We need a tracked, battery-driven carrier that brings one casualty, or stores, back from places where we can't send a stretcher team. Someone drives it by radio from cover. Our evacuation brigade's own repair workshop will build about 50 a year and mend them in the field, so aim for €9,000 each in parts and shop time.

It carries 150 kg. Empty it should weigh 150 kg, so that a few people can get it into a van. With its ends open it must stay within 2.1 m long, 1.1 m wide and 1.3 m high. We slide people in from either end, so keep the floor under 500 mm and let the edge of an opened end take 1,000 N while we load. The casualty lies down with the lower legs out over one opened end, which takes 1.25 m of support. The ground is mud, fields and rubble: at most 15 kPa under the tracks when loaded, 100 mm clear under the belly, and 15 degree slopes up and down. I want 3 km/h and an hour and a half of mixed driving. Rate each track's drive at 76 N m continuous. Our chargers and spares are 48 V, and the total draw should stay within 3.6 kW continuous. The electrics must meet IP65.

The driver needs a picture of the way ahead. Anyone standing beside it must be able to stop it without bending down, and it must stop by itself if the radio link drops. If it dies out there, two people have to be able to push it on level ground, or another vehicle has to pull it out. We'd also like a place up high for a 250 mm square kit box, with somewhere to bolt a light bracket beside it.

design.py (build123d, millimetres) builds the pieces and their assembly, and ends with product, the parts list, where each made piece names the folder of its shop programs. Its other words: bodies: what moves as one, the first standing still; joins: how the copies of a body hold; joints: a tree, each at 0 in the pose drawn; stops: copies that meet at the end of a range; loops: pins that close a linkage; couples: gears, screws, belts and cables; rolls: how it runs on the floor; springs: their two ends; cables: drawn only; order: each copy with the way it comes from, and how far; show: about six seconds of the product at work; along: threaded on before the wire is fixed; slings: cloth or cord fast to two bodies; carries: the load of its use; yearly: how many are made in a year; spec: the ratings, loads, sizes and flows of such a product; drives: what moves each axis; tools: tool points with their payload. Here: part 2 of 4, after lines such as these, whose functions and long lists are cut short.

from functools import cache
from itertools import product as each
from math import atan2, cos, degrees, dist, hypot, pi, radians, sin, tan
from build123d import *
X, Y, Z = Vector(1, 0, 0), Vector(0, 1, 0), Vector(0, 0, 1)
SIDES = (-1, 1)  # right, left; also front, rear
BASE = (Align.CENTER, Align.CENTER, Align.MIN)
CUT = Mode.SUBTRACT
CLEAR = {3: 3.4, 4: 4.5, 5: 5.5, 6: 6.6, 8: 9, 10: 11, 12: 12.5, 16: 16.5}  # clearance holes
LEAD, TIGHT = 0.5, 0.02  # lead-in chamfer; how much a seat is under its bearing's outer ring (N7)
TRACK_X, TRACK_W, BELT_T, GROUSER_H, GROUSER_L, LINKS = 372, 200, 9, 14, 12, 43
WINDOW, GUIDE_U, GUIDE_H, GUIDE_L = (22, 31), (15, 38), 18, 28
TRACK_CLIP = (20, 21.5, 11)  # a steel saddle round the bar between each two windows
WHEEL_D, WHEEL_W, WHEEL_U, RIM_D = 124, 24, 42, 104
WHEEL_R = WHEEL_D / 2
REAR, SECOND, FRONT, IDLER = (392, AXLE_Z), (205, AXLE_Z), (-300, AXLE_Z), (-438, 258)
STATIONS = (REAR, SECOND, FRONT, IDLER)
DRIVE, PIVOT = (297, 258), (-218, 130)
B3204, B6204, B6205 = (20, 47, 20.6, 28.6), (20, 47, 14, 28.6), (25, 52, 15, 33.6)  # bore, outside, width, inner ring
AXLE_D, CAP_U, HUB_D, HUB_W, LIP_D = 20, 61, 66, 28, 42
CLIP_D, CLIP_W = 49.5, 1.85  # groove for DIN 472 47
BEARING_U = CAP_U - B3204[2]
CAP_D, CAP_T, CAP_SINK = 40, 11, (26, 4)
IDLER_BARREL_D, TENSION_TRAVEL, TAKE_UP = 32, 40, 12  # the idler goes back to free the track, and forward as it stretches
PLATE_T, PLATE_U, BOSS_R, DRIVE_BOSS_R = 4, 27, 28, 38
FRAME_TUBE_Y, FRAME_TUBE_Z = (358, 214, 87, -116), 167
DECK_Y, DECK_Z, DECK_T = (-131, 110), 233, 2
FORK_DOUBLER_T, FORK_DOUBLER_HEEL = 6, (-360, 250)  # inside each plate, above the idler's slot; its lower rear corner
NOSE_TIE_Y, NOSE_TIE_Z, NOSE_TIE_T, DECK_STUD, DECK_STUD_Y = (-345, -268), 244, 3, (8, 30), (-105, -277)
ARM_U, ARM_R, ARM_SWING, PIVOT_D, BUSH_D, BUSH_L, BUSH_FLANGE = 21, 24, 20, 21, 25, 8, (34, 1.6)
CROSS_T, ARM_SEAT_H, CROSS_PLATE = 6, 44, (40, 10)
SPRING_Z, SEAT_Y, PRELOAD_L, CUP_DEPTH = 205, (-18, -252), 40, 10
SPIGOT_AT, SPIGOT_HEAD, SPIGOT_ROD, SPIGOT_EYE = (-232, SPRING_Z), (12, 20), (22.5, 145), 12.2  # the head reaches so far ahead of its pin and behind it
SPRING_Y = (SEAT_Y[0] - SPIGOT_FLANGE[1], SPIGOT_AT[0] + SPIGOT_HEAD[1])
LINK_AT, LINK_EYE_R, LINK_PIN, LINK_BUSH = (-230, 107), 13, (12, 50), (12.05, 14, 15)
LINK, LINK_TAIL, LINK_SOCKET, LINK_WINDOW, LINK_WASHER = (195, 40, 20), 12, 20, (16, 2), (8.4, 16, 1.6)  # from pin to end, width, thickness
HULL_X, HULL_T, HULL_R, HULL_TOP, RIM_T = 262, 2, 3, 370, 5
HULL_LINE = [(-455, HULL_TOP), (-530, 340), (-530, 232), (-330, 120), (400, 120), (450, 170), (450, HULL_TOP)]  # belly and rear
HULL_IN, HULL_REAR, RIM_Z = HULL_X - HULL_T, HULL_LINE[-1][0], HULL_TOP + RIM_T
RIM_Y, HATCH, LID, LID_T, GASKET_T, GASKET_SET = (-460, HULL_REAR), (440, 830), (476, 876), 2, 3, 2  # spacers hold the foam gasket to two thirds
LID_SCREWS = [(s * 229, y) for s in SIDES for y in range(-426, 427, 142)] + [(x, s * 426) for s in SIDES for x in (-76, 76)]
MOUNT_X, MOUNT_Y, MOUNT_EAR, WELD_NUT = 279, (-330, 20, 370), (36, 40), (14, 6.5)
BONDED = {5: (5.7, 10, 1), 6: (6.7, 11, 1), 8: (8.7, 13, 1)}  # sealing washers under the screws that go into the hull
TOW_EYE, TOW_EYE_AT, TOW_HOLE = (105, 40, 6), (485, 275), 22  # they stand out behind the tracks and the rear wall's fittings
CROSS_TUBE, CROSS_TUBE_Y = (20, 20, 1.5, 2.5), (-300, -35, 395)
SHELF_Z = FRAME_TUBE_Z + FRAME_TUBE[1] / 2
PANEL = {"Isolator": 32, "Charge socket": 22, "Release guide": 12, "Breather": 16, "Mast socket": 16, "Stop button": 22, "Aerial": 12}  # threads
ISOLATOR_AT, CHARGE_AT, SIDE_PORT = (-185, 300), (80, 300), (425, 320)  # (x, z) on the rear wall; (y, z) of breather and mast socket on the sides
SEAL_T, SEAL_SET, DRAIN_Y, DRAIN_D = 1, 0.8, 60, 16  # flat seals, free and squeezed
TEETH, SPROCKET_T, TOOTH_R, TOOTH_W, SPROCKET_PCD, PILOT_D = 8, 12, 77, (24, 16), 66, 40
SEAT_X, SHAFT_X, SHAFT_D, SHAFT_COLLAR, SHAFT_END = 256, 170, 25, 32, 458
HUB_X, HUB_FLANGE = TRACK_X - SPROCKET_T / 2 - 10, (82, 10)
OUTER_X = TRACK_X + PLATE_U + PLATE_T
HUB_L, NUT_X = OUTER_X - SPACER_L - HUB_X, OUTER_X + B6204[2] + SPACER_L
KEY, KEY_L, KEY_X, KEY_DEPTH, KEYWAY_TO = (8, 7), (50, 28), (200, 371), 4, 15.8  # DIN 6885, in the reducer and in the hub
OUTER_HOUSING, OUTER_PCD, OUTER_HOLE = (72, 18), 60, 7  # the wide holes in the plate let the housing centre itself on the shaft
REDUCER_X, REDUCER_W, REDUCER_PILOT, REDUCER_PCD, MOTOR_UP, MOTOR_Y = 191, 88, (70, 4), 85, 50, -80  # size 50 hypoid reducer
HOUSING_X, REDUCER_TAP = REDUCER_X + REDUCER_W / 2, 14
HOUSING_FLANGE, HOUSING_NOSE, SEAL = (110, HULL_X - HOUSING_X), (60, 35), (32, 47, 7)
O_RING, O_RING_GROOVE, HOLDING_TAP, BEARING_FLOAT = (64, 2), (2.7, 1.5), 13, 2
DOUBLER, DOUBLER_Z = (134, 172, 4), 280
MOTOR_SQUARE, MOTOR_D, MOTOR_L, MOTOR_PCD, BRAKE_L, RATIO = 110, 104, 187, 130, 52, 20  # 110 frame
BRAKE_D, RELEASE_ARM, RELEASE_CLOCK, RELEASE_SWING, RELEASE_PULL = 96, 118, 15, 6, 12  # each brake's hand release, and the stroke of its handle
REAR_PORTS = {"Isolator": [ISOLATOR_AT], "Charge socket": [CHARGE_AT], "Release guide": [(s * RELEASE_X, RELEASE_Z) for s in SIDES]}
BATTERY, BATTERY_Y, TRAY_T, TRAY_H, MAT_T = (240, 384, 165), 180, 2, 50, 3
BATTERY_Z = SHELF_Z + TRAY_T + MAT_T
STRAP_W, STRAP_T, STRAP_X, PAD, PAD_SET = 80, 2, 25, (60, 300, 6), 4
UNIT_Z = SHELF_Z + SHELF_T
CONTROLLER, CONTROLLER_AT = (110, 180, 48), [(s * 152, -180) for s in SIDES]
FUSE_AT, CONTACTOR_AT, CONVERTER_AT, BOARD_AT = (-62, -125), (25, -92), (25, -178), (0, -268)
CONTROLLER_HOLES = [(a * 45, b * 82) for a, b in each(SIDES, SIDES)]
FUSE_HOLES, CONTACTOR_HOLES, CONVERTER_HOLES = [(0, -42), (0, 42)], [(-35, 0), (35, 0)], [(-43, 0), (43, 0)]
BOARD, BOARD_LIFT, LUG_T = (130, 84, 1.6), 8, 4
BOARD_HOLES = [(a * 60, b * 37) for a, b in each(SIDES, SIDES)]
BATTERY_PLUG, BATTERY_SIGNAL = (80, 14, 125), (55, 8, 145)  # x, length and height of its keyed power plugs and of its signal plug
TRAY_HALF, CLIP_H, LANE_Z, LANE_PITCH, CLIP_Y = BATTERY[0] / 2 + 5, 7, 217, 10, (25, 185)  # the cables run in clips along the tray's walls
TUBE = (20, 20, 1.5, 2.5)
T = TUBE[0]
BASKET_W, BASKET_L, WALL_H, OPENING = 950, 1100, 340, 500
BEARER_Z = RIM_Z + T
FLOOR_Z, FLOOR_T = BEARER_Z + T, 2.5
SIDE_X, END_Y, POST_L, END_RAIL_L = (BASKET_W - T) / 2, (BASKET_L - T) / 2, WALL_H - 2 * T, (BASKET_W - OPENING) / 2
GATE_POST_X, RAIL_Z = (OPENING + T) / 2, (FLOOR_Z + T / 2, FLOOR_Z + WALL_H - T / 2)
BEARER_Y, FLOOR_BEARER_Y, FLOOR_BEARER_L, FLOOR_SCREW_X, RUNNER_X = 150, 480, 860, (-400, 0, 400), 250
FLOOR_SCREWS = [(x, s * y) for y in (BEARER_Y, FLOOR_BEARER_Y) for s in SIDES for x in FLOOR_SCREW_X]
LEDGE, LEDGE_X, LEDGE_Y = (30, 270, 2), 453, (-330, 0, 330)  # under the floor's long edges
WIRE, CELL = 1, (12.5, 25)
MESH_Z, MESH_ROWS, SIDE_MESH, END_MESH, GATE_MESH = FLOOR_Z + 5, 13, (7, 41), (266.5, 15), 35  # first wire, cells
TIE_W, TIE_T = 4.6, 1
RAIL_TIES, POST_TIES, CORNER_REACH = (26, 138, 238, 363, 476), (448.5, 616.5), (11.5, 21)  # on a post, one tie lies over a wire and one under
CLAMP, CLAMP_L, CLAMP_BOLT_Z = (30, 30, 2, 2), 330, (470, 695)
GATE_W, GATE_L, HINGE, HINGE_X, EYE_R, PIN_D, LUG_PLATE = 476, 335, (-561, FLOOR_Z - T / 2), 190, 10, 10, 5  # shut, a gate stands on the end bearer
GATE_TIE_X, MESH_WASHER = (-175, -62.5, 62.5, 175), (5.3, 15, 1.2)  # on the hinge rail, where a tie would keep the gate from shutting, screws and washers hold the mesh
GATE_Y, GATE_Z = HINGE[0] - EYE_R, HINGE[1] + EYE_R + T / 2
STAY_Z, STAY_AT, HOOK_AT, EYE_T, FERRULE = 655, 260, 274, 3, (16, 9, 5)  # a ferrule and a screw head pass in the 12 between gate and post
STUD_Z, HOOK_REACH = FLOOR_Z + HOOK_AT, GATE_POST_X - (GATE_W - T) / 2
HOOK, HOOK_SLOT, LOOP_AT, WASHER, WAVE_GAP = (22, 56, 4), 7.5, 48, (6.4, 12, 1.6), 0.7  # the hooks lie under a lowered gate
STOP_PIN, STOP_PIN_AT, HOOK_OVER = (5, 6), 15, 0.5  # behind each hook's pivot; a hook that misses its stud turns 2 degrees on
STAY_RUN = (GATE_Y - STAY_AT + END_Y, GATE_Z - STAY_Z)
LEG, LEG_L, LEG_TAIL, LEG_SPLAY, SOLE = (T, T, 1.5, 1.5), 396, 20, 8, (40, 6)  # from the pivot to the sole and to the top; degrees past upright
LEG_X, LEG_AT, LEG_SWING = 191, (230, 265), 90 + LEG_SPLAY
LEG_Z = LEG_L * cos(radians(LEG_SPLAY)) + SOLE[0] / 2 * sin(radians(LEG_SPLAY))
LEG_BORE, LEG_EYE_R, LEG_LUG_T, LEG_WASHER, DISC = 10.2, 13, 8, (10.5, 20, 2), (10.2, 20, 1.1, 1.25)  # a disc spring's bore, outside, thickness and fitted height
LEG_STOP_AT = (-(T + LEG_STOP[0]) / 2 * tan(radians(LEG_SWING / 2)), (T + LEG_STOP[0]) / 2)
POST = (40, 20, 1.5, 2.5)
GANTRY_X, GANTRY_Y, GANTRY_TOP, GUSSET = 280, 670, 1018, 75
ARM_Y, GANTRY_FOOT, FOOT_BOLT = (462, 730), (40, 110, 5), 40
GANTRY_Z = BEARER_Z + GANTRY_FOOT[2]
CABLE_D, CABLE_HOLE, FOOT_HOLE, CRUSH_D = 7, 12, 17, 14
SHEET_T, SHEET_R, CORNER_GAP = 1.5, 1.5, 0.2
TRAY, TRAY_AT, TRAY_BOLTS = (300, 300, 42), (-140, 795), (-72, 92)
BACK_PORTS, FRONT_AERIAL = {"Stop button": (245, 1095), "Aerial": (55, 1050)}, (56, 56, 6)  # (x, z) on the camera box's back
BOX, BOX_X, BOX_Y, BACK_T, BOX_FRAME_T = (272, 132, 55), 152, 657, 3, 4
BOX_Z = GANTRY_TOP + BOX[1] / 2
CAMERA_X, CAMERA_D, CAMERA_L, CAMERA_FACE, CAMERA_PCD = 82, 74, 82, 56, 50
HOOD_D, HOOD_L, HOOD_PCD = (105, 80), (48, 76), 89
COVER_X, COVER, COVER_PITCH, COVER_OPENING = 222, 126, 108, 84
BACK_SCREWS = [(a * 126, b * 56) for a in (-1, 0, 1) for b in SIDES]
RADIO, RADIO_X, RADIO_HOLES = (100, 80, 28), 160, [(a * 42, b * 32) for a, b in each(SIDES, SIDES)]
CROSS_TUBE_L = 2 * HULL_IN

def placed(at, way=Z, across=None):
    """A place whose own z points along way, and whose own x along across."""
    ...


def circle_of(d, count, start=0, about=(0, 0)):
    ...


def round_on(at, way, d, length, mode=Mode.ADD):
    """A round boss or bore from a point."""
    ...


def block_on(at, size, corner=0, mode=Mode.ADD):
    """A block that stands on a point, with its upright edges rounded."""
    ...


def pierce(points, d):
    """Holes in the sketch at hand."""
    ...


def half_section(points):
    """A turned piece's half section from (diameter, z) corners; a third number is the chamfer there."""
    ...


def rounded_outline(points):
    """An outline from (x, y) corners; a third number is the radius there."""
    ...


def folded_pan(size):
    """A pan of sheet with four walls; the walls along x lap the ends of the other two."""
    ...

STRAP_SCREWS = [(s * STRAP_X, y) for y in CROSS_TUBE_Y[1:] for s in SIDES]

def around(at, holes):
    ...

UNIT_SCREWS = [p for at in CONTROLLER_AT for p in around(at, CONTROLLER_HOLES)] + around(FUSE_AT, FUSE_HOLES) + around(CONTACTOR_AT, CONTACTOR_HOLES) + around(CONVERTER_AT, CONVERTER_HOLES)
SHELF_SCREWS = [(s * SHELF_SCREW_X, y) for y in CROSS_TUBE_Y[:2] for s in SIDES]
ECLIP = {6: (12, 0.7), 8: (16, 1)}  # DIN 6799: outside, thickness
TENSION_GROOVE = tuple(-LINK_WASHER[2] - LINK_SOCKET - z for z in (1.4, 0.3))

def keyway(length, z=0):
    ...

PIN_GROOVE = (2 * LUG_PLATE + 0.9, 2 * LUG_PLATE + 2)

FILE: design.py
# Holes of the two pans: in the bottom (x, y, size); in a wall (its outward way, place along it, height, size)
TRAY_HOLES = [(a * 135, b * 135, 6) for a, b in each(SIDES, SIDES)]
TRAY_WALL_HOLES = [(-X, y, TRAY[2] / 2 + 2, CLEAR[8]) for y in TRAY_BOLTS]
CAMERA_SCREWS, HOOD_SCREWS = (circle_of(d, 3, 0, (CAMERA_X - BOX_X, 0)) for d in (CAMERA_PCD, HOOD_PCD))
COVER_HOLES = [(a * COVER_PITCH / 2, b * COVER_PITCH / 2) for a, b in each(SIDES, SIDES)]
COVER_SCREWS = around((COVER_X - BOX_X, 0), COVER_HOLES)
BOX_HOLES = [(*p, CLEAR[4]) for p in CAMERA_SCREWS + HOOD_SCREWS] + [(*p, 5.4) for p in COVER_SCREWS] + [(CAMERA_X - BOX_X, 0, 20), (COVER_X - BOX_X, 0, COVER_OPENING)]
BOX_WALL_HOLES = [(Y, GANTRY_X - 1 - BOX_X, GANTRY_Y - BOX_Y, CABLE_HOLE), (Y, 0, BOX[2] - 11, 6)]  # mast cable, drain


def pierced_pan(size, bottom, walls):
    with BuildPart() as pan:
        add(folded_pan(size))
        for x, y, d in bottom:
            round_on((x, y, 0), Z, d, SHEET_T, CUT)
        for way, along, z, d in walls:
            round_on((way.X * size[0] / 2, along, z) if way.X else (along, way.Y * size[1] / 2, z), -way, d, SHEET_T, CUT)
    return pan.part


@cache
def make_tray():
    return pierced_pan(TRAY, TRAY_HOLES, TRAY_WALL_HOLES)


@cache
def make_camera_box():
    """The pan's bottom is the box's front; its own y points down."""
    return pierced_pan(BOX, BOX_HOLES, BOX_WALL_HOLES)


def back_plate(t, hole, open_):
    with BuildPart() as plate:
        with BuildSketch():
            RectangleRounded(*BOX[:2], 1)
            pierce(BACK_SCREWS, hole)
            if open_:
                RectangleRounded(BOX[0] - 20, BOX[1] - 36, 8, mode=CUT)
            else:
                pierce(around((RADIO_X - BOX_X, 0), RADIO_HOLES), CLEAR[4])
                for name, (x, z) in BACK_PORTS.items():
                    pierce([(x - BOX_X, BOX_Z - z)], PANEL[name] + 0.4)
        extrude(amount=t)
    return plate.part


@cache
def make_box_frame():
    return back_plate(BOX_FRAME_T, 4, True)


@cache
def make_box_back():
    return back_plate(SHEET_T, CLEAR[4], False)


@cache
def make_box_cover():
    """Of plastic, as the front aerial looks through it."""
    with BuildPart() as cover:
        with BuildSketch():
            RectangleRounded(COVER, COVER, 2)
            pierce(COVER_HOLES, CLEAR[4])
        extrude(amount=SHEET_T)
    return cover.part


@cache
def make_camera_hood():
    """A tapered shade, longer above than below; its own y points up."""
    (foot, tip), (short, long) = HOOD_D, HOOD_L
    with BuildPart() as hood:
        with BuildSketch(Plane.XZ):
            with BuildLine():
                ThreePointArc((foot / 2, 0), ((foot + tip) / 4 + 2, long / 2), (tip / 2, long))
                Polyline((tip / 2, long), (CAMERA_D / 2 + 0.5, long), (CAMERA_D / 2 + 0.5, 0), (foot / 2, 0))
            make_face()
        revolve(axis=Axis.Z)
        split(bisect_by=Plane((0, 0, (short + long) / 2), z_dir=(0, short - long, tip + 4)), keep=Keep.BOTTOM)
        for p in circle_of(HOOD_PCD, 3):
            round_on((*p, 0), Z, 3.3, 14, CUT)
    return hood.part


@cache
def make_square_washer():
    with BuildPart() as washer:
        with BuildSketch():
            RectangleRounded(26, 26, 2)
            pierce([(0, 0)], CLEAR[8])
        extrude(amount=BACK_T)
    return washer.part


# ---------------------------------------------------------------- bought: track, mesh and ropes

TRACK_WHEELS = (FRONT, REAR, DRIVE, IDLER)


def track_stations(offset):
    """A place on the track's inner face at each pitch: z outward, x across. Offset 0 is a window, on top of the sprocket."""
    r, runs, start = WHEEL_R + BELT_T / 2, [], 0
    wheels = [DRIVE, IDLER, FRONT, REAR]
    normals = [atan2(b[1] - a[1], b[0] - a[0]) - pi / 2 for a, b in zip(wheels, wheels[1:] + wheels[:1])]
    for i, (a, b) in enumerate(zip(wheels, wheels[1:] + wheels[:1])):
        wrap = (normals[(i + 1) % 4] - normals[i]) % (2 * pi)
        runs += [(dist(a, b), a, b, normals[i], 0), (wrap * r, b, b, normals[i], wrap)]
    places, pitch = [], sum(run[0] for run in runs) / LINKS
    for length, a, b, normal, wrap in runs:
        while len(places) < LINKS and (f := ((len(places) + offset) * pitch - start) / length) < 1:
            out = Vector(0, cos(normal + f * wrap), sin(normal + f * wrap))
            places.append(placed(Vector(0, *a) + (Vector(0, *b) - Vector(0, *a)) * f + out * WHEEL_R, out, X))
        start += length
    return places


@cache
def make_track():
    """Corded rubber belt with toothed grousers, two rows of guide lugs, and a sprocket window at each pitch.
    The teeth push on steel clips, each crimped round a moulded-in cross rod that spreads the pull over the belt's cords; all is one solid."""
    half, top = TRACK_W / 2, BELT_T + GROUSER_H
    crest = [(half, BELT_T - 2), (half, top), (half - 18, top)]
    for x in (half - 20, half - 42, half - 64):
        crest += [(x, top - 6), (x - 7, top - 6), (x - 9, top), (x - 20, top)]
    crest += [(WINDOW[0] / 2 + 1, top - 8), (WINDOW[0] / 2 + 1, BELT_T - 2)]
    grousers = [Solid.extrude(Pos(0, GROUSER_L / 2, 0) * Plane.XZ.location * Face(Wire.make_polygon([(s * x, z) for x, z in crest])), -Y * GROUSER_L) for s in SIDES]
    clip = Solid.make_box(*TRACK_CLIP[:2], TRACK_CLIP[2] - 2, Plane((-TRACK_CLIP[0] / 2, -TRACK_CLIP[1] / 2, 2)))
    flank = Plane.YZ * Face(Wire.make_polygon([(-GUIDE_L / 2, 2), (-GUIDE_L / 4, -GUIDE_H), (GUIDE_L / 4, -GUIDE_H), (GUIDE_L / 2, 2)]))
    guides = [Solid.extrude(Pos(s * GUIDE_U[0], 0, 0) * flank, X * s * (GUIDE_U[1] - GUIDE_U[0])) for s in SIDES]
    window = Solid.make_box(*WINDOW, BELT_T + 8, Plane((-WINDOW[0] / 2, -WINDOW[1] / 2, -6)))
    with BuildPart() as track:
        with BuildSketch(Plane.YZ):
            core = Face(Wire.make_polygon(TRACK_WHEELS))
            add(Face(core.outer_wire().offset_2d(WHEEL_R + BELT_T)))
            add(Face(core.outer_wire().offset_2d(WHEEL_R)), mode=CUT)
        extrude(amount=half, both=True)
        add([p * window for p in track_stations(0)], mode=CUT)
        add([p * lug for p in track_stations(0.5) for lug in (*grousers, *guides, clip)])
    return track.part


@cache
def make_mesh(columns):
    """Welded wire mesh; its origin is the crossing of the first two wires. The wires are square."""
    cell = Rectangle(CELL[0] - WIRE, CELL[1] - WIRE, mode=Mode.PRIVATE).wire()
    rim = Rectangle(columns * CELL[0] + WIRE, MESH_ROWS * CELL[1] + WIRE, mode=Mode.PRIVATE).wire().moved(Pos(columns * CELL[0] / 2, MESH_ROWS * CELL[1] / 2))
    cells = [cell.moved(Pos((i + 0.5) * CELL[0], (j + 0.5) * CELL[1])) for i, j in each(range(columns), range(MESH_ROWS))]
    return Solid.extrude(Face(rim, cells), Z * WIRE)


@cache
def make_cable_tie(reach_x, reach_y):
    """Round a tube about the origin and the mesh that lies so far from its middle, toward +x and +y."""
    with BuildPart() as tie:
        with BuildSketch():
            for more, mode in ((TIE_T, Mode.ADD), (0, CUT)):
                a, x, y = -T / 2 - more, reach_x + more, reach_y + more
                add(rounded_outline([(a, a, TUBE[3] + more), (x, a), (x, y), (a, y)]), mode=mode)
            with Locations((-T / 2 - TIE_T, 4)):
                Rectangle(4, 6, align=(Align.MAX, Align.CENTER))
        extrude(amount=TIE_W / 2, both=True)
    return tie.part


def rope_eye(x, z, way):
    """A swaged terminal: a flat eye for an M6 screw, and its flat ferrule, flush with the side that lies on the tube."""
    with BuildSketch(Plane.XY.offset(z), mode=Mode.PRIVATE) as eye:
        with Locations((x, 0)):
            Circle(7)
        with Locations((x + way * 14, 0)):
            Rectangle(24, 6)
        pierce([(x, 0)], CLEAR[6])
    extrude(eye.sketch, EYE_T)
    block_on((x + way * 32, 0, z + (EYE_T - FERRULE[2]) * (way > 0)), FERRULE, 1)


@cache
def make_stay():
    length, step = hypot(*STAY_RUN), (GATE_W - OPENING) / 2 + EYE_T
    with BuildPart() as stay:
        rope_eye(0, 0, 1)
        rope_eye(length, step, -1)
        run = Vector(length - 72, 0, step + FERRULE[2] - EYE_T)
        with Locations(placed((36, 0, EYE_T - FERRULE[2] / 2), run, Y)):
            Cylinder(2, run.length, align=BASE)
    return stay.part


@cache
def make_latch_loop():
    """It hangs from its M4 stud, along its own z; the cord is drawn stiff and square."""
    with BuildPart() as loop:
        with BuildSketch(Plane.XZ):
            add(rounded_outline([(2, 2), (2, 20), (15, 50, 9), (-15, 50, 9), (-2, 20), (-2, 2)]))
            add(rounded_outline([(0, 22, 1), (10.5, 47, 6), (-10.5, 47, 6)]), mode=CUT)
        extrude(amount=EYE_T / 2, both=True)
        round_on((0, 0, 0), Z, 7, 10)
        round_on((0, 0, 0), -Z, 4, HOOK[2])
    return loop.part


@cache
def make_tube_plug(section, head, depth, bore=0):
    """head: its rim and its height."""
    w, h, wall, corner = section
    with BuildPart() as plug:
        block_on((0, 0, 0), (w + 2 * head[0], h + 2 * head[0], head[1]), corner)
        block_on((0, 0, -depth), (w - 2 * wall, h - 2 * wall, depth), corner - wall)
        block_on((0, 0, -depth), (w - 2 * wall - 4, h - 2 * wall - 4, depth), mode=CUT)
        if bore:
            round_on((0, 0, 0), Z, bore, head[1], CUT)
    return plug.part


# ---------------------------------------------------------------- bought: gear motors and electrics

MOTOR_FACE = placed((0, MOTOR_Y, MOTOR_UP), -Y)
MOTOR_HOLES = circle_of(MOTOR_PCD, 4, 45)


@cache
def make_reducer_case():
    """Size 50: its origin is the middle of the hollow output, which lies along x."""
    half = REDUCER_W / 2
    with BuildPart() as case:
        with BuildSketch(Plane.YZ):
            with Locations((0, 12)):
                RectangleRounded(120, 144, 14)
        extrude(amount=half, both=True)
        round_on((-half - REDUCER_PILOT[1], 0, 0), X, REDUCER_PILOT[0] - 0.05, REDUCER_W + 2 * REDUCER_PILOT[1])
        round_on((0, MOTOR_Y, MOTOR_UP), Y, 66, 30)
        with BuildSketch(Plane(MOTOR_FACE)):
            RectangleRounded(MOTOR_SQUARE, MOTOR_SQUARE, 8)
            pierce(MOTOR_HOLES, 8)
        extrude(amount=-12)
        round_on((0, MOTOR_Y, MOTOR_UP), Y, 95, 4, CUT)
        round_on((0, MOTOR_Y, MOTOR_UP), Y, 26, 6, CUT)
        round_on((0, MOTOR_Y + 5.9, MOTOR_UP), Y, 30.1, 126.1, CUT)
        round_on((-60, 0, 0), X, 40.1, 120, CUT)
        round_on((-12.1, 0, 0), X, 78, 24.2, CUT)
        for s, p in each(SIDES, circle_of(REDUCER_PCD, 4, 45)):
            round_on((s * half, *p), X * -s, 8, REDUCER_TAP, CUT)
    return case.part


@cache
def make_reducer_wheel():
    half = REDUCER_W / 2 + 2
    with BuildPart() as wheel:
        revolve(half_section([(SHAFT_D, -half, LEAD), (40, -half), (40, -12), (74, -12), (74, 12), (40, 12), (40, half), (SHAFT_D, half, LEAD)]), Axis.Z)
        keyway(2 * half, -half)
    return wheel.part


@cache
def make_reducer_pinion():
    """Its origin is in the motor's face, z toward the motor."""
    with BuildPart() as pinion:
        revolve(half_section([(0, -131.9), (30, -131.9), (30, -112), (25, -112), (25, -48), (30, -48), (30, -6), (19, -6, LEAD), (19, -42), (0, -42)]), Axis.Z)
        block_on((0, 6.2, -42), (6, 12.4, 36), mode=CUT)
    return pinion.part


@cache
def make_motor_stator():
    with BuildPart() as motor:
        with BuildSketch():
            RectangleRounded(MOTOR_SQUARE, MOTOR_SQUARE, 8)
            pierce(MOTOR_HOLES, CLEAR[8])
        extrude(amount=12)
        round_on((0, 0, -3), Z, 94.95, 3)
        round_on((0, 0, 0), Z, MOTOR_D, MOTOR_L)
        block_on((0, -MOTOR_D / 2 - 4, MOTOR_L - 50), (40, 20, 40), 3)  # terminal box
        round_on((0, 0, -3), Z, 20.1, MOTOR_L + 3, CUT)
        round_on((0, 0, 24.9), Z, 57, 135.2, CUT)
    return motor.part


@cache
def make_motor_rotor():
    with BuildPart() as rotor:
        revolve(half_section([(0, -40), (19, -40, LEAD), (19, -3), (20, -3), (20, 25), (56, 25), (56, 160), (20, 160), (20, MOTOR_L + 18), (70, MOTOR_L + 18), (70, MOTOR_L + 24), (0, MOTOR_L + 24)]), Axis.Z)
        block_on((0, 6, -38), (6, 12, 30))  # key
    return rotor.part


@cache
def make_motor_brake():
    with BuildPart() as brake:
        revolve(half_section([(21, 0), (BRAKE_D, 0), (BRAKE_D, BRAKE_L, 4), (0, BRAKE_L), (0, 24.3), (72, 24.3), (72, 17.7), (21, 17.7)]), Axis.Z)
        for s in SIDES:
            round_on((s * BRAKE_D / 2, 0, BRAKE_L / 2), X * -s, 6.1, 6, CUT)
    return brake.part


@cache
def make_brake_lever():
    """The brake's hand release: a stirrup on two pins, which lifts the armature against the brake's springs. Its stem points to its own -y."""
    r = BRAKE_D / 2 + 2
    with BuildPart() as lever:
        with BuildSketch():
            Circle(r + 4)
            Circle(r, mode=CUT)
            with Locations((0, 6)):
                Rectangle(3 * r, 2 * r, align=(Align.CENTER, Align.MIN), mode=CUT)
        extrude(amount=6, both=True)
        for s in SIDES:
            round_on((s * (r + 2), 0, 0), X * -s, 6, 9.9)
        round_on((0, -r - 2, 0), -Y, 8, RELEASE_ARM - r + 2)
    return lever.part


@cache
def make_release_handle():
    """Pulled out and twisted, it locks in its guide and holds the brake open; the twist is left out."""
    end = -PANEL_DEPTH["Release guide"] - RELEASE_PULL
    with BuildPart() as handle:
        revolve(half_section([(0, end - 4), (9, end - 4, LEAD), (9, end), (6, end), (6, GUIDE_HEAD), (12, GUIDE_HEAD), (12, 20), (0, 20)]), Axis.Z)
        block_on((0, 0, 16), (50, 12, 8), 4)
    return handle.part


@cache
def make_battery():
    """Every lead ends in a keyed plug, and no cable is fixed to it, so that it lifts straight out."""
    w, l, h = BATTERY
    with BuildPart() as battery:
        block_on((0, 0, 0), BATTERY, 8)
        for s in SIDES:
            round_on((s * BATTERY_PLUG[0], -l / 2, BATTERY_PLUG[2]), -Y, 18, BATTERY_PLUG[1])
        round_on((BATTERY_SIGNAL[0], -l / 2, BATTERY_SIGNAL[2]), -Y, 12, BATTERY_SIGNAL[1])
        round_on((CHARGE_AT[0], l / 2, CHARGE_AT[1] - BATTERY_Z), Y, 16, 8)
    return battery.part


def unit_base(size, holes):
    block_on((0, 0, 0), (*size, LUG_T), 4)
    for p in holes:
        round_on((*p, 0), Z, CLEAR[4], LUG_T, CUT)


CONTROLLER_STUDS = [(x, 45) for x in (-32, 0, 32)] + [(x, -45) for x in (-20, 20)]  # three phases, plus, minus

@cache
def make_controller():
    w, l, h = CONTROLLER
    with BuildPart() as unit:
        unit_base((w, l), CONTROLLER_HOLES)
        block_on((0, 0, 0), (w, l - 34, h), 6)
        for p in CONTROLLER_STUDS:
            round_on((*p, h), Z, 14, 8)
        block_on((0, 0, h), (60, 14, 10), 2)  # keyed sockets: Hall sensors, command
    return unit.part


@cache
def make_fuse():
    with BuildPart() as unit:
        unit_base((36, 100), FUSE_HOLES)
        block_on((0, 0, 0), (32, 68, 26), 4)
        for s in SIDES:
            round_on((0, s * 24, 26), Z, 14, 10)
    return unit.part


@cache
def make_contactor():
    with BuildPart() as unit:
        unit_base((84, 54), CONTACTOR_HOLES)
        round_on((0, 0, 0), Z, 54, 58)
        for s in SIDES:
            round_on((s * 14, 0, 58), Z, 14, 10)
    return unit.part


@cache
def make_converter():
    with BuildPart() as unit:
        unit_base((98, 60), CONVERTER_HOLES)
        block_on((0, 0, 0), (72, 60, 24), 4)
        for x in range(-30, 31, 10):
            block_on((x, 0, 24), (3, 52, 7))
    return unit.part


@cache
def make_board_spacer():
    with BuildPart() as spacer:
        with BuildSketch():
            RegularPolygon(5.5 / 2, 6, major_radius=False)
        extrude(amount=BOARD_LIFT)
        round_on((0, 0, 0), -Z, 3, 5)
        round_on((0, 0, BOARD_LIFT), -Z, 3, 6, CUT)
    return spacer.part


@cache
def make_panel_part(name):
    """Its shoulder lies on z = 0, and its threaded barrel points to -z."""
    d, deep = PANEL[name], PANEL_DEPTH[name]
    outside = {"Stop button": [(30, 0), (30, 10), (20, 10), (20, 16), (40, 16), (40, 28, 5), (0, 28)], "Isolator": [(56, 0), (56, 14, 3), (20, 14), (20, 22), (0, 22)],
               "Charge socket": [(32, 0), (32, 4), (27, 4), (27, 16, 2), (0, 16)], "Breather": [(22, 0), (22, 8, 2), (0, 8)], "Release guide": [(20, 0), (20, GUIDE_HEAD, 1), (0, GUIDE_HEAD)],
               "Mast socket": [(22, 0), (22, 3), (20, 3), (20, 27, 3), (0, 27)], "Aerial": [(20, 0), (20, 4), (13, 4), (13, 37, 2), (0, 37)]}[name]
    with BuildPart() as part:
        revolve(half_section([(0, -deep), (d - 3, -deep), (d - 3, -12), (d, -12), (d, 0), *outside]), Axis.Z)
        if name == "Isolator":
            block_on((0, 0, 20), (54, 10, 16), 4)
        if name == "Release guide":
            round_on((0, 0, -deep), Z, 6.1, deep + GUIDE_HEAD, CUT)
        if name == "Mast socket":
            round_on((0, 0, GANTRY_X - HULL_X - SEAL_SET), Y, 14, ELBOW_L)
        if name == "Aerial":
            round_on((0, 0, 30), -Y, 10, 95)
    return part.part


PANEL_DEPTH = {"Stop button": 42, "Isolator": 40, "Charge socket": 22, "Release guide": 20, "Mast socket": 20, "Breather": 14, "Aerial": 14}
GUIDE_HEAD, ELBOW_L = 6, 26


@cache
def make_cable_clip():
    """It snaps open to take two cables."""
    with BuildPart() as clip:
        block_on((0, 0, 0), (16, 26, CLIP_H + 6), 2)
        for s in SIDES:
            round_on((-8, s * LANE_PITCH / 2, CLIP_H), X, 8.2, 16, CUT)
    return clip.part


@cache
def make_cable_bush(bore, d, length):
    """Of rubber, squeezed into a hole of the size d."""
    with BuildPart() as bush:
        revolve(half_section([(bore, -length), (d + 0.6, -length, 1), (d + 0.6, 0), (d + 2.5, 0), (d + 2.5, 2, LEAD), (bore, 2)]), Axis.Z)
    return bush.part


def make_panel_seal(name):
    d = PANEL[name]
    return make_ring(d, max(round(1.33 * d), d + 6), SEAL_T)


@cache
def make_drain_plug():
    with BuildPart() as plug:
        revolve(half_section([(0, -2), (DRAIN_D + 6, -2, 1), (DRAIN_D + 6, 0), (DRAIN_D + 0.6, 0), (DRAIN_D + 0.6, HULL_T), (DRAIN_D + 2, HULL_T), (DRAIN_D - 2, HULL_T + 4), (0, HULL_T + 4)]), Axis.Z)
    return plug.part


@cache
def make_camera():
    with BuildPart() as camera:
        revolve(Plane.XZ * rounded_outline([(0, 0), (CAMERA_D / 2, 0), (CAMERA_D / 2, CAMERA_L, 5), (CAMERA_FACE / 2, CAMERA_L), (CAMERA_FACE / 2, CAMERA_L - 4), (0, CAMERA_L - 4)]), Axis.Z)
        for p in circle_of(CAMERA_PCD, 3):
            round_on((*p, 0), Z, 4, 10, CUT)
    return camera.part


@cache
def make_camera_face():
    """The dark front, with the lens window and two lamps."""
    with BuildPart() as face:
        round_on((0, 0, 0), Z, CAMERA_FACE, 3)
        block_on((0, -2, 2), (28, 16, 1), 4, CUT)
        round_on((0, -2, 2), Z, 12, 1.5)
        for s in SIDES:
            round_on((s * 6, -19, 3), Z, 7, 1)
    return face.part


def tapped_box(size, holes, depth):
    with BuildPart() as unit:
        block_on((0, 0, 0), size, 5)
        for p in holes:
            round_on((*p, 0), Z, 4, depth, CUT)
    return unit.part


@cache
def make_radio():
    return tapped_box(RADIO, RADIO_HOLES, 10)


@cache
def make_front_aerial():
    with BuildPart() as patch:
        block_on((0, 0, 0), FRONT_AERIAL, 5)
    return patch.part


# ---------------------------------------------------------------- standard parts

FLATS = {4: 7, 6: 10, 8: 13, 10: 16, 12: 18, 16: 24, 22: 28, 32: 40}
KEY_SIZE = {3: 2.5, 4: 3, 5: 4, 6: 5, 8: 6}


def shank(d, length):
    tip = min(0.6, 0.12 * d)
    revolve(half_section([(0, -length), (d, -length, tip), (d, 0), (0, 0)]), Axis.Z)


def hexagon(flats, height, z=0, mode=Mode.ADD):
    extrude(Face(Wire.make_polygon([(*p, z) for p in circle_of(flats / cos(pi / 6), 6)])), height, dir=Z, mode=mode)


@cache
def make_hex_bolt(d, length):
    with BuildPart() as bolt:
        shank(d, length)
        hexagon(FLATS[d], {6: 4, 8: 5.3, 10: 6.4, 12: 7.5, 16: 10}[d])
    return bolt.part


@cache
def make_cap_screw(d, length):
    head = {3: 5.5, 4: 7, 5: 8.5, 6: 10, 8: 13}[d]
    with BuildPart() as screw:
        shank(d, length)
        revolve(half_section([(0, 0), (head, 0), (head, d, d / 10), (0, d)]), Axis.Z)
        hexagon(KEY_SIZE[d], 0.55 * d, 0.45 * d, CUT)
    return screw.part


@cache
def make_button_screw(d, length):
    head, high, key = {4: (7.6, 2.2, 2.5), 6: (10.5, 3.3, 4)}[d]
    with BuildPart() as screw:
        shank(d, length)
        revolve(half_section([(0, 0), (head, 0), (head, 0.15 * high), (0.82 * head, 0.62 * high), (1.25 * key, high), (0, high)]), Axis.Z)
        hexagon(key, 0.6 * high, 0.4 * high, CUT)
    return screw.part


@cache
def make_tapping_screw(d, length):
    with BuildPart() as screw:
        revolve(half_section([(0, -length), (0.2 * d, -length), (d, 0.8 * d - length), (d, 0), (1.9 * d, 0), (1.9 * d, 0.83 * d, 0.32 * d), (0, 0.83 * d)]), Axis.Z)
    return screw.part


@cache
def make_set_screw(d, length):
    with BuildPart() as screw:
        shank(d, length)
        hexagon(d / 2, 4, -4, CUT)
    return screw.part


@cache
def make_lock_nut(d):
    steel, whole = {6: (5.2, 7), 8: (6.8, 9.2), 16: (14.8, 19.6)}[d]
    with BuildPart() as nut:
        hexagon(FLATS[d], steel)
        revolve(half_section([(0, steel), (0.94 * FLATS[d], steel), (0.8 * FLATS[d], whole), (0, whole)]), Axis.Z)
        round_on((0, 0, 0), Z, d, whole, CUT)
    return nut.part


@cache
def make_plain_nut(d, flats, height):
    with BuildPart() as nut:
        hexagon(flats, height)
        round_on((0, 0, 0), Z, d, height, CUT)
    return nut.part


def make_panel_nut(name):
    return make_plain_nut(PANEL[name], FLATS[PANEL[name]], 5)


@cache
def make_clinch_nut():
    with BuildPart() as nut:
        revolve(half_section([(4, -0.9), (5.4, -0.9), (5.4, 0), (7.9, 0), (7.9, 2), (4, 2)]), Axis.Z)
    return nut.part


@cache
def make_ring(bore, outside, width):
    """A washer, a seal or one ring of a bearing."""
    with BuildPart() as ring:
        revolve(half_section([(bore, 0), (outside, 0), (outside, width), (bore, width)]), Axis.Z)
    return ring.part


@cache
def make_disc_spring(bore, outside, t, height):
    """Its rim stands on z = 0."""
    with BuildPart() as disc:
        revolve(half_section([(bore, height - t), (outside, 0), (outside, t), (bore, height)]), Axis.Z)
    return disc.part


@cache
def make_o_ring(bore, cord):
    with BuildPart() as ring:
        Torus((bore + cord) / 2, cord / 2)
    return ring.part


@cache
def make_weld_stud(d, length):
    with BuildPart() as stud:
        revolve(half_section([(0, 0), (d, 0), (d, length, 0.06 * d), (0, length)]), Axis.Z)
    return stud.part


@cache
def make_dowel_pin(d, length):
    with BuildPart() as pin:
        revolve(half_section([(0, 0), (d, 0, d / 10), (d, length, d / 10), (0, length)]), Axis.Z)
    return pin.part


def make_inner_ring(size):
    return make_ring(size[0], size[3], size[2])


def make_outer_ring(size):
    return make_ring(size[3] + 0.1, size[1], size[2])


@cache
def make_circlip():
    with BuildPart() as clip:
        with BuildSketch():
            Circle(CLIP_D / 2)
            pierce([(1, 0)], 42.5)
            with Locations((CLIP_D / 2, 0)):
                Rectangle(14, 10, mode=CUT)
        extrude(amount=1.75)
    return clip.part


@cache
def make_e_clip(groove):
    outside, t = ECLIP[groove]
    with BuildPart() as clip:
        with BuildSketch():
            Circle(outside / 2)
            pierce([(0, 0)], groove)
            Rectangle(outside, 0.84 * groove, align=(Align.MIN, Align.CENTER), mode=CUT)
        extrude(amount=t)
    return clip.part


@cache
def make_key(length):
    with BuildPart() as key:
        with BuildSketch():
            SlotOverall(length, KEY[0])
        extrude(amount=KEY[1])
    return key.part


# ---------------------------------------------------------------- where each copy stands: right before left, front before rear

def upright(s, x, thick):
    """A plate drawn in (y, z), from x outward on side s."""
    return placed((min(s * x, s * (x + thick)), 0, 0), X)


def outward(x, points=(DRIVE,), way=1):
    return [placed((s * x, *p), X * (s * way)) for s in SIDES for p in points]


def in_tracks(u, points, way=1):
    """On both faces of both track frames."""
    return [placed((s * TRACK_X + w * u, *p), X * (w * way)) for s in SIDES for p in points for w in SIDES]


def mid_track(points, way, across=None):
    return [placed((s * TRACK_X, *p), way, across) for s in SIDES for p in points]


def between_plates(u, points):
    return [placed((s * TRACK_X - u, *p), X) for s in SIDES for p in points]


def both_ends(places):
    return [Rot(0, 0, turn) * p for turn in (0, 180) for p in places]


def flat_at(points, z, way=Z):
    return [placed((*p, z), way) for p in points]


def mesh_on(at, along, inward):
    return placed(Vector(at) + inward * (WIRE if along.cross(Z).dot(inward) < 0 else 0), along.cross(Z), along)


def on_box(points, y, way):
    return [placed((BOX_X + x, y, BOX_Z + z), way) for x, z in points]


def on_link(along, way, across=None):
    """On the line from the idler link's pin to the idler's axle."""
    return [Pos(LINK_WAY * along) * p for p in mid_track([LINK_AT], way, across)]


def on_legs(*places):
    """From the middle of each leg at its pivot: x outward, y up, z toward its lug."""
    return both_ends([placed((s * LEG_X, GATE_Y - a, LEG_Z), Y * -s, X * s) * p for s, a in zip(SIDES, LEG_AT) for p in places])


LINK_WAY = (Vector(0, *IDLER) - Vector(0, *LINK_AT)).normalized()
LINK_UP, LINK_END = LINK_WAY.cross(X), LINK[0] + LINK_WASHER[2]
CORNERS, BAY = list(each(SIDES, SIDES)), END_Y / 2
TUBE_POINTS = [(y, FRAME_TUBE_Z) for y in FRAME_TUBE_Y]
MOUNTS = [(s * MOUNT_X, y) for s in SIDES for y in MOUNT_Y]
REDUCERS = [Pos(s * REDUCER_X, *DRIVE) for s in SIDES]
MOTORS = [p * MOTOR_FACE for p in REDUCERS]
BRAKES = [p * Pos(0, 0, MOTOR_L) * Rot(0, 0, s * RELEASE_CLOCK) for s, p in zip(SIDES, MOTORS)]
GATE_X, WALL_X, WALL_Y, BACK_Y = (GATE_W - T) / 2, BASKET_W / 2 - T, BASKET_L / 2 - T, BOX_Y + BOX[2] + BOX_FRAME_T
BOARD_Z, TRAY_X, BEAM_Z = UNIT_Z + BOARD_LIFT, TRAY_AT[0] - TRAY[0] / 2, GANTRY_TOP - POST[1]
FOOT_BOLTS = [(s * GANTRY_X, GANTRY_Y + e * FOOT_BOLT) for s, e in CORNERS]
TRAY_BOLT_AT = [(TRAY_AT[1] + y, GANTRY_TOP + z) for _, y, z, _ in TRAY_WALL_HOLES[:2]]
STAY_TOP, STAY_END = (-END_Y, STAY_Z), (GATE_Y - STAY_AT, GATE_Z)
HOOK_PIVOTS, HOOK_Z = [(s * GATE_X, GATE_Y - HOOK_AT) for s in SIDES], GATE_Z - T / 2 - WASHER[2] - HOOK[2]
MESH_SCREWS = [(x, GATE_Y - T / 2) for x in GATE_TIE_X]
LUG_FACE = T / 2 + LEG_WASHER[2]
DISC_END = LUG_FACE + LEG_LUG_T + 2 * DISC[3]
DECK_STUDS = mid_track(list(zip(DECK_STUD_Y, (DECK_Z, NOSE_TIE_Z))), Z)
PORTS = {**{name: [placed((x, HULL_REAR, z), Y) for x, z in points] for name, points in REAR_PORTS.items()},
         **{name: [p] for name, p in zip(("Breather", "Mast socket"), outward(HULL_X, [SIDE_PORT]))},
         **{name: [placed((x, BACK_Y + SHEET_T, z), Y)] for name, (x, z) in BACK_PORTS.items()}}

AT = {
    "Hull shell": [placed((0, 0, 0), X)],
    "Hull side": [upright(s, HULL_IN, HULL_T) for s in SIDES],
    "Hull doubler": [upright(s, HULL_X, DOUBLER[2]) for s in SIDES],
    "Hull rim": [Pos(0, 0, HULL_TOP)],
    "Tow eye": [Pos(0, *TOW_EYE_AT) * upright(s, HULL_X, TOW_EYE[2]) for s in SIDES],
    "Cross tube": [placed((-CROSS_TUBE_L / 2, y, SHELF_Z - CROSS_TUBE[1] / 2), X) for y in CROSS_TUBE_Y],
    "Lid gasket": [Pos(0, 0, RIM_Z)],
    "Lid": [Pos(0, 0, RIM_Z + GASKET_SET)],
    "Lid spacer": flat_at(LID_SCREWS, RIM_Z),
    "Lid washer": flat_at(LID_SCREWS, RIM_Z + GASKET_SET + LID_T),
    "Lid screw": flat_at(LID_SCREWS, RIM_Z + GASKET_SET + LID_T + BONDED[5][2]),
    "Thread bush": flat_at(STRAP_SCREWS + SHELF_SCREWS, SHELF_Z, -Z),
    "Drain plug": [Pos(0, DRAIN_Y, HULL_LINE[3][1])],

    "Hull housing": outward(HOUSING_X),
    "Housing seal": outward(HULL_X - O_RING_GROOVE[1] / 2),
    "Holding washer": outward(HULL_X + DOUBLER[2], circle_of(REDUCER_PCD, 2, 0, DRIVE)),
    "Holding screw": outward(HULL_X + DOUBLER[2] + BONDED[6][2], circle_of(REDUCER_PCD, 2, 0, DRIVE)),
    "Housing washer": outward(HULL_X + DOUBLER[2], circle_of(REDUCER_PCD, 4, 45, DRIVE)),
    "Housing screw": outward(HULL_X + DOUBLER[2] + BONDED[8][2], circle_of(REDUCER_PCD, 4, 45, DRIVE)),
    "Hull bearing inner ring": outward(SEAT_X - B6205[2]),
    "Hull bearing outer ring": outward(SEAT_X - B6205[2]),
    "Shaft seal": outward(HOUSING_X + HOUSING_NOSE[1] - SEAL[2]),
    "Drive shaft": [placed((0, *DRIVE), X * s) for s in SIDES],
    **{name: [placed((s * x, DRIVE[0] + SHAFT_D / 2 - KEY_DEPTH, DRIVE[1]), Y) for s in SIDES] for name, x in zip(("Reducer key", "Key"), KEY_X)},
    "Reducer case": REDUCERS,
    "Reducer wheel": outward(REDUCER_X),
    "Reducer pinion": MOTORS,
    "Motor stator": MOTORS,
    "Motor rotor": MOTORS,
    "Motor brake": BRAKES,
    "Brake lever": [p * Pos(0, 0, BRAKE_L / 2) for p in BRAKES],
    "Motor screw": [p * Pos(*h, 12) for p in MOTORS for h in MOTOR_HOLES],
    "Sprocket hub": outward(HUB_X),
    "Sprocket": outward(HUB_X + HUB_FLANGE[1]),
    "Sprocket screw": outward(TRACK_X + SPROCKET_T / 2, circle_of(SPROCKET_PCD, 4, 45, DRIVE)),
    "Drive spacer": outward(HUB_X + HUB_L),
    "Outer housing": outward(OUTER_X),
    "Outer bearing inner ring": outward(OUTER_X),
    "Outer bearing outer ring": outward(OUTER_X),
    "Outer housing screw": outward(OUTER_X + OUTER_HOUSING[1], circle_of(OUTER_PCD, 3, 0, DRIVE)),
    "Outer housing nut": outward(OUTER_X - PLATE_T, circle_of(OUTER_PCD, 3, 0, DRIVE), -1),
    "Drive collar": outward(OUTER_X + B6204[2]),
    "Shaft washer": outward(NUT_X),
    "Shaft nut": outward(NUT_X + 3),

    "Frame tube": [placed((-OUTER_X, *p), X) for p in TUBE_POINTS],
    "Tube plug": outward(OUTER_X, TUBE_POINTS),
    "Inner plate": [upright(s, TRACK_X - PLATE_U - PLATE_T, PLATE_T) for s in SIDES],
    "Outer plate": [upright(s, TRACK_X + PLATE_U, PLATE_T) for s in SIDES],
    "Fork doubler": [Pos(s * TRACK_X, 0, 0) * upright(s * w, PLATE_U - FORK_DOUBLER_T, FORK_DOUBLER_T) for s, w in CORNERS],
    "Mud deck": mid_track([(sum(DECK_Y) / 2, DECK_Z - DECK_T)], Z),
    "Nose tie": mid_track([(sum(NOSE_TIE_Y) / 2, NOSE_TIE_Z - NOSE_TIE_T)], Z),
    "Deck stud": DECK_STUDS,
    "Deck nut": DECK_STUDS,
    "Cross plate": mid_track([(SEAT_Y[0] + PRELOAD_L - CUP_DEPTH, SPRING_Z)], -Y),
    "Preload screw": mid_track([(SEAT_Y[0] + PRELOAD_L - CUP_DEPTH, SPRING_Z)], Y),
    "Spring cup": mid_track([(SEAT_Y[0], SPRING_Z)], -Y),
    "Lock screw": [Pos(LINK_UP * -IDLER_BARREL_D / 2) * p for p in mid_track([IDLER], -LINK_UP)],
    "Arm plate": [Pos(s * TRACK_X, 0, 0) * upright(w, ARM_U, PLATE_T) for s, w in CORNERS],
    "Arm seat": mid_track([(SEAT_Y[1], SPRING_Z)], -Y),
    "Spring spigot": mid_track([SPIGOT_AT], Y),
    "Spigot pin": between_plates(LINK_PIN[1] / 2, [SPIGOT_AT]),
    "Arm spring": mid_track([(SPRING_Y[1], SPRING_Z)], Y),
    "Pivot bush": in_tracks(ARM_U + PLATE_T, [PIVOT], -1),
    "Pivot sleeve": between_plates(PLATE_U, [PIVOT]),
    "Pivot washer": in_tracks(PLATE_U + PLATE_T, [PIVOT]),
    "Pivot bolt": outward(OUTER_X + 3, [PIVOT]),
    "Pivot nut": outward(TRACK_X - PLATE_U - PLATE_T - 3, [PIVOT], -1),
    "Link pin": between_plates(LINK_PIN[1] / 2, [LINK_AT]),
    "Idler link": [p * Pos(0, 0, -LINK[2] / 2) for p in on_link(0, LINK_UP, LINK_WAY)],
    "Link bush": in_tracks(LINK[1] / 2, [LINK_AT], -1),
    "Link washer": on_link(LINK[0], LINK_WAY),
    "Tension screw": on_link(LINK_END, LINK_WAY),
    "Tension clip": on_link(LINK_END + TENSION_GROOVE[1] - 0.1, -LINK_WAY, LINK_UP),
    "Axle": mid_track(STATIONS[:3], X),
    "Idler axle": mid_track([IDLER], X, -LINK_WAY),
    "Frame sleeve": between_plates(PLATE_U, STATIONS[:2]),
    "Arm sleeve": between_plates(ARM_U, [FRONT]),
    "Long spacer": in_tracks(ARM_U + PLATE_T, [FRONT]),
    "Short spacer": in_tracks(PLATE_U + PLATE_T, STATIONS[:2]),
    "Wheel": in_tracks(WHEEL_U, STATIONS),
    "Tyre": in_tracks(WHEEL_U, STATIONS),
    "Wheel bearing inner ring": in_tracks(BEARING_U, STATIONS),
    "Wheel bearing outer ring": in_tracks(BEARING_U, STATIONS),
    "Circlip": in_tracks(BEARING_U, STATIONS, -1),
    "Wheel cap": in_tracks(CAP_U, STATIONS),
    "Axle bolt": in_tracks(CAP_U + CAP_T - CAP_SINK[1], STATIONS),
    "Track": [Pos(s * TRACK_X, 0, 0) for s in SIDES],

    "Battery tray": [Pos(0, BATTERY_Y, SHELF_Z)],
    "Battery mat": [Pos(0, BATTERY_Y, SHELF_Z + TRAY_T)],
    "Battery": [Pos(0, BATTERY_Y, BATTERY_Z)],
    "Battery pad": [Pos(0, BATTERY_Y, BATTERY_Z + BATTERY[2])],
    "Cable clip": [placed((s * TRAY_HALF, y, LANE_Z), X * s) for s in SIDES for y in CLIP_Y],
    "Battery strap": [Pos(0, BATTERY_Y, SHELF_Z + TRAY_T)],
    "Strap screw": flat_at(STRAP_SCREWS, SHELF_Z + TRAY_T + STRAP_T),
    "Equipment plate": [Pos(0, 0, SHELF_Z)],
    "Plate screw": flat_at(SHELF_SCREWS, UNIT_Z),
    "Motor controller": flat_at(CONTROLLER_AT, UNIT_Z),
    "Main fuse": flat_at([FUSE_AT], UNIT_Z),
    "Contactor": flat_at([CONTACTOR_AT], UNIT_Z),
    "Converter": flat_at([CONVERTER_AT], UNIT_Z),
    "Unit screw": flat_at(UNIT_SCREWS, UNIT_Z + LUG_T),
    "Board spacer": flat_at(around(BOARD_AT, BOARD_HOLES), UNIT_Z),
    "Control board": flat_at([BOARD_AT], BOARD_Z),
    "Board screw": flat_at(around(BOARD_AT, BOARD_HOLES), BOARD_Z + BOARD[2]),
    **{name: [p * Pos(0, 0, SEAL_SET) for p in places] for name, places in PORTS.items()},
    **{name + " seal": places for name, places in PORTS.items()},
    **{name + " nut": [p * placed((0, 0, -SHEET_T if name in BACK_PORTS else -HULL_T), -Z) for p in places] for name, places in PORTS.items()},
    "Release handle": [p * Pos(0, 0, SEAL_SET) for p in PORTS["Release guide"]],

    "Runner": [placed((s * RUNNER_X, TUBE[3] - BASKET_L / 2, RIM_Z + T / 2), Y) for s in SIDES],
    "Basket tab": [placed((x, y, RIM_Z), Z, X * (x / MOUNT_X)) for x, y in MOUNTS],
    "Basket screw": flat_at(MOUNTS, RIM_Z + CROSS_T),
    "Basket nut": flat_at(MOUNTS, HULL_TOP, -Z),
    "Gantry arm": [placed((s * GANTRY_X, ARM_Y[0], RIM_Z + T / 2), Y) for s in SIDES],
    "End bearer": [placed((-BASKET_W / 2, e * END_Y, BEARER_Z + T / 2), X) for e in SIDES],
    "Bearer": [placed((-BASKET_W / 2, e * BEARER_Y, BEARER_Z + T / 2), X) for e in SIDES],
    "Floor bearer": [placed((-FLOOR_BEARER_L / 2, e * FLOOR_BEARER_Y, BEARER_Z + T / 2), X) for e in SIDES],
    "Side rail": [placed((s * SIDE_X, -WALL_Y, z), Y) for z in RAIL_Z for s in SIDES],
    "End rail": [placed((s * OPENING / 2, e * END_Y, z), X * s) for z in RAIL_Z for s, e in CORNERS],
    "Post": [Pos(s * SIDE_X, e * y, FLOOR_Z + T) for y in (END_Y, BAY) for s, e in CORNERS],
    "Middle post": [Pos(s * SIDE_X, 0, FLOOR_Z + T) for s in SIDES],
    "Gate post": [Pos(s * GATE_POST_X, e * END_Y, FLOOR_Z + T) for s, e in CORNERS],
    "Floor": [Pos(0, 0, FLOOR_Z)],
    "Floor ledge": flat_at([(s * LEDGE_X, y) for s in SIDES for y in LEDGE_Y], FLOOR_Z - LEDGE[2]),
    "Floor screw": flat_at(FLOOR_SCREWS, FLOOR_Z + FLOOR_T),
    "Side mesh": [mesh_on((s * WALL_X, e * SIDE_MESH[0], MESH_Z), Y * e, X * -s) for s, e in CORNERS],
    "End mesh": [mesh_on((s * END_MESH[0], e * WALL_Y, MESH_Z), X * s, Y * -e) for s, e in CORNERS],
    "Rail tie": [placed((s * SIDE_X, e * y, RAIL_Z[1]), Y, X * -s) for s, e in CORNERS for y in RAIL_TIES],
    "Post tie": [placed((s * SIDE_X, e * BAY, z), Z, X * -s) for s, e in CORNERS for z in POST_TIES],
    "End tie": [p for s, e in CORNERS for p in (placed((s * (END_MESH[0] + 7.5 * CELL[0]), e * END_Y, RAIL_Z[1]), X, Y * -e), placed((s * GATE_POST_X, e * END_Y, POST_TIES[1] - 2 * CELL[1]), Z, Y * -e))],
    "Corner tie": [placed((s * SIDE_X, e * END_Y, z), Z * (s * e), X * -s) for s, e in CORNERS for z in POST_TIES],
    "Mesh clamp": [placed((s * (WALL_X - WIRE - CLAMP[0] / 2), 0, FLOOR_Z + FLOOR_T), Z, X * s) for s in SIDES],
    "Clamp spacer": outward(WALL_X - WIRE - CLAMP[0], [(0, z) for z in CLAMP_BOLT_Z]),
    "Tube sleeve": (outward(WALL_X, [(0, z) for z in CLAMP_BOLT_Z]) + [placed((s * OPENING / 2, e * END_Y, STAY_Z), X * s) for s, e in CORNERS]
                    + [placed((s * GATE_POST_X, e * WALL_Y, STUD_Z), Y * e) for s, e in CORNERS]),
    "Clamp bolt": outward(BASKET_W / 2, [(0, z) for z in CLAMP_BOLT_Z]),
    "Clamp nut": outward(WALL_X - WIRE - CLAMP[0], [(0, z) for z in CLAMP_BOLT_Z], -1),
    "Latch stud": [placed((s * GATE_POST_X, e * BASKET_L / 2, STUD_Z), Y * e) for s, e in CORNERS],
    "Stud nut": [placed((s * GATE_POST_X, e * WALL_Y, STUD_Z), Y * -e) for s, e in CORNERS],

    "Basket lug": both_ends([Pos(0, *HINGE) * upright(s, HINGE_X, LUG_PLATE) for s in SIDES]),
    "Gate lug": both_ends([Pos(0, *HINGE) * upright(s, HINGE_X - LUG_PLATE - 0.5, LUG_PLATE) for s in SIDES]),
    "Hinge pin": both_ends(outward(HINGE_X + LUG_PLATE, [HINGE], -1)),
    "Hinge clip": both_ends([placed((s * (HINGE_X + LUG_PLATE - PIN_GROOVE[0] - 0.05), *HINGE), X * -s, Z) for s in SIDES]),
    "Gate rail": both_ends([placed((-GATE_W / 2, GATE_Y - a, GATE_Z), X, across) for a, across in ((T / 2, Y), (GATE_L - T / 2, -Z))]),
    "Gate side": both_ends([placed((s * GATE_X, GATE_Y - T, GATE_Z), -Y) for s in SIDES]),
    "Gate mesh": both_ends([Pos(-GATE_MESH * CELL[0] / 2, GATE_Y - (GATE_L + MESH_ROWS * CELL[1]) / 2, GATE_Z + T / 2)]),
    "Gate tie": both_ends([placed((x, GATE_Y - GATE_L + T / 2, GATE_Z), X, Z) for x in GATE_TIE_X] + [placed((s * GATE_X, GATE_Y - a, GATE_Z), Y, Z) for s in SIDES for a in (76.5, 201.5)]),
    "Mesh washer": both_ends(flat_at(MESH_SCREWS, GATE_Z + T / 2 + WIRE)),

    "Mesh screw": both_ends(flat_at(MESH_SCREWS, GATE_Z + T / 2 + WIRE + MESH_WASHER[2])),
    "Stay": both_ends([placed((s * (OPENING / 2 - EYE_T), *STAY_TOP), X * s, Vector(0, *STAY_RUN)) for s in SIDES]),
    "Post screw": both_ends(outward(OPENING / 2 - EYE_T, [STAY_TOP], -1)),
    "Post nut": both_ends(outward(OPENING / 2 + T, [STAY_TOP])),
    "Gate screw": both_ends(outward(GATE_W / 2 + EYE_T, [STAY_END])),
    "Gate nut": both_ends(outward(GATE_W / 2 - T, [STAY_END], -1)),
    "Gate sleeve": both_ends(outward(GATE_W / 2 - T, [STAY_END]) + flat_at(HOOK_PIVOTS, GATE_Z - T / 2)),
    "Stop pin": both_ends(flat_at([(x, y + STOP_PIN_AT) for x, y in HOOK_PIVOTS], GATE_Z - T / 2, -Z)),
    "Hook screw": both_ends(flat_at(HOOK_PIVOTS, GATE_Z + T / 2)),
    "Hook washer": both_ends(flat_at(HOOK_PIVOTS, GATE_Z - T / 2, -Z)),
    "Gate hook": both_ends([placed((*p, HOOK_Z + HOOK[2] * (s < 0)), Z * s, -Y) for s, p in zip(SIDES, HOOK_PIVOTS)]),
    "Wave washer": both_ends(flat_at(HOOK_PIVOTS, HOOK_Z - (WAVE_GAP - 0.5) / 2, -Z)),
    "Hook nut": both_ends(flat_at(HOOK_PIVOTS, HOOK_Z - WAVE_GAP, -Z)),
    "Latch loop": both_ends([placed((x, y - LOOP_AT, HOOK_Z), -Z, Y) for x, y in HOOK_PIVOTS[:1]]),
    "Leg lug": on_legs(Pos(0, 0, LUG_FACE)),
    "Leg stop": on_legs(placed((*LEG_STOP_AT, LUG_FACE), -Z)),
    "Gate leg": on_legs(placed((LEG_TAIL, 0, 0), -X)),
    "Leg foot": on_legs(placed((SOLE[1] - LEG_L, 0, 0), -X)),
    "Leg nut": on_legs(placed((0, 0, T / 2 - LEG[2]), -Z)),
    "Leg washer": on_legs(Pos(0, 0, T / 2), Pos(0, 0, DISC_END)),
    "Disc spring": on_legs(Pos(0, 0, LUG_FACE + LEG_LUG_T), placed((0, 0, DISC_END), -Z)),
    "Leg bolt": on_legs(Pos(0, 0, DISC_END + LEG_WASHER[2])),

    "Crush sleeve": flat_at(FOOT_BOLTS, RIM_Z),
    "Arm plug": [placed((GANTRY_X, ARM_Y[0], RIM_Z + T / 2), -Y)],
    "Arm grommet": [Pos(GANTRY_X, GANTRY_Y, BEARER_Z)],
    "Mast bush": [Pos(GANTRY_X - 1, GANTRY_Y, GANTRY_TOP + SHEET_T)],
    "Gantry foot": flat_at([(s * GANTRY_X, GANTRY_Y) for s in SIDES], BEARER_Z),
    "Gantry bolt": flat_at(FOOT_BOLTS, GANTRY_Z),
    "Gantry nut": flat_at(FOOT_BOLTS, RIM_Z, -Z),
    "Gantry post": [placed((s * GANTRY_X, GANTRY_Y, GANTRY_Z), Z, Y) for s in SIDES],
    "Gantry beam": [placed((-GANTRY_X - POST[1] / 2, GANTRY_Y, BEAM_Z + POST[1] / 2), X)],
    "Beam plug": outward(GANTRY_X + POST[1] / 2, [(GANTRY_Y, BEAM_Z + POST[1] / 2)]),
    "Gusset": [placed((s * (GANTRY_X - POST[1] / 2), GANTRY_Y - POST[0] / 2 + POST[3] + (1 + s) * BACK_T / 2, BEAM_Z), Y * -s, X * -s) for s in SIDES],
    "Tray": [Pos(*TRAY_AT, GANTRY_TOP)],
    "Square washer": [placed((TRAY_X, *p), -X) for p in TRAY_BOLT_AT],
    "Tray bolt": [placed((TRAY_X - BACK_T, *p), -X) for p in TRAY_BOLT_AT],
    "Tray nut": [placed((TRAY_X + SHEET_T, *p), X) for p in TRAY_BOLT_AT],
    "Camera box": on_box([(0, 0)], BOX_Y, Y),
    "Clinch nut": on_box(COVER_SCREWS, BOX_Y + SHEET_T, Y),
    "Box cover": on_box([(COVER_X - BOX_X, 0)], BOX_Y, -Y),
    "Front aerial": on_box([(COVER_X - BOX_X, 0)], BOX_Y, Y),
    "Cover screw": on_box(COVER_SCREWS, BOX_Y - SHEET_T, -Y),
    "Box frame": on_box([(0, 0)], BOX_Y + BOX[2], Y),
    "Box back": on_box([(0, 0)], BACK_Y, Y),
    "Back screw": on_box(BACK_SCREWS, BACK_Y + SHEET_T, Y),
    "Radio": on_box([(RADIO_X - BOX_X, 0)], BACK_Y, -Y),
    "Radio screw": on_box(around((RADIO_X - BOX_X, 0), RADIO_HOLES), BACK_Y + SHEET_T, Y),
    "Camera": on_box([(CAMERA_X - BOX_X, 0)], BOX_Y, -Y),
    "Camera face": on_box([(CAMERA_X - BOX_X, 0)], BOX_Y - CAMERA_L + 4, -Y),
    "Camera screw": on_box(CAMERA_SCREWS, BOX_Y + SHEET_T, Y),
    "Camera hood": on_box([(CAMERA_X - BOX_X, 0)], BOX_Y, -Y),
    "Hood screw": on_box(HOOD_SCREWS, BOX_Y + SHEET_T, Y),
}
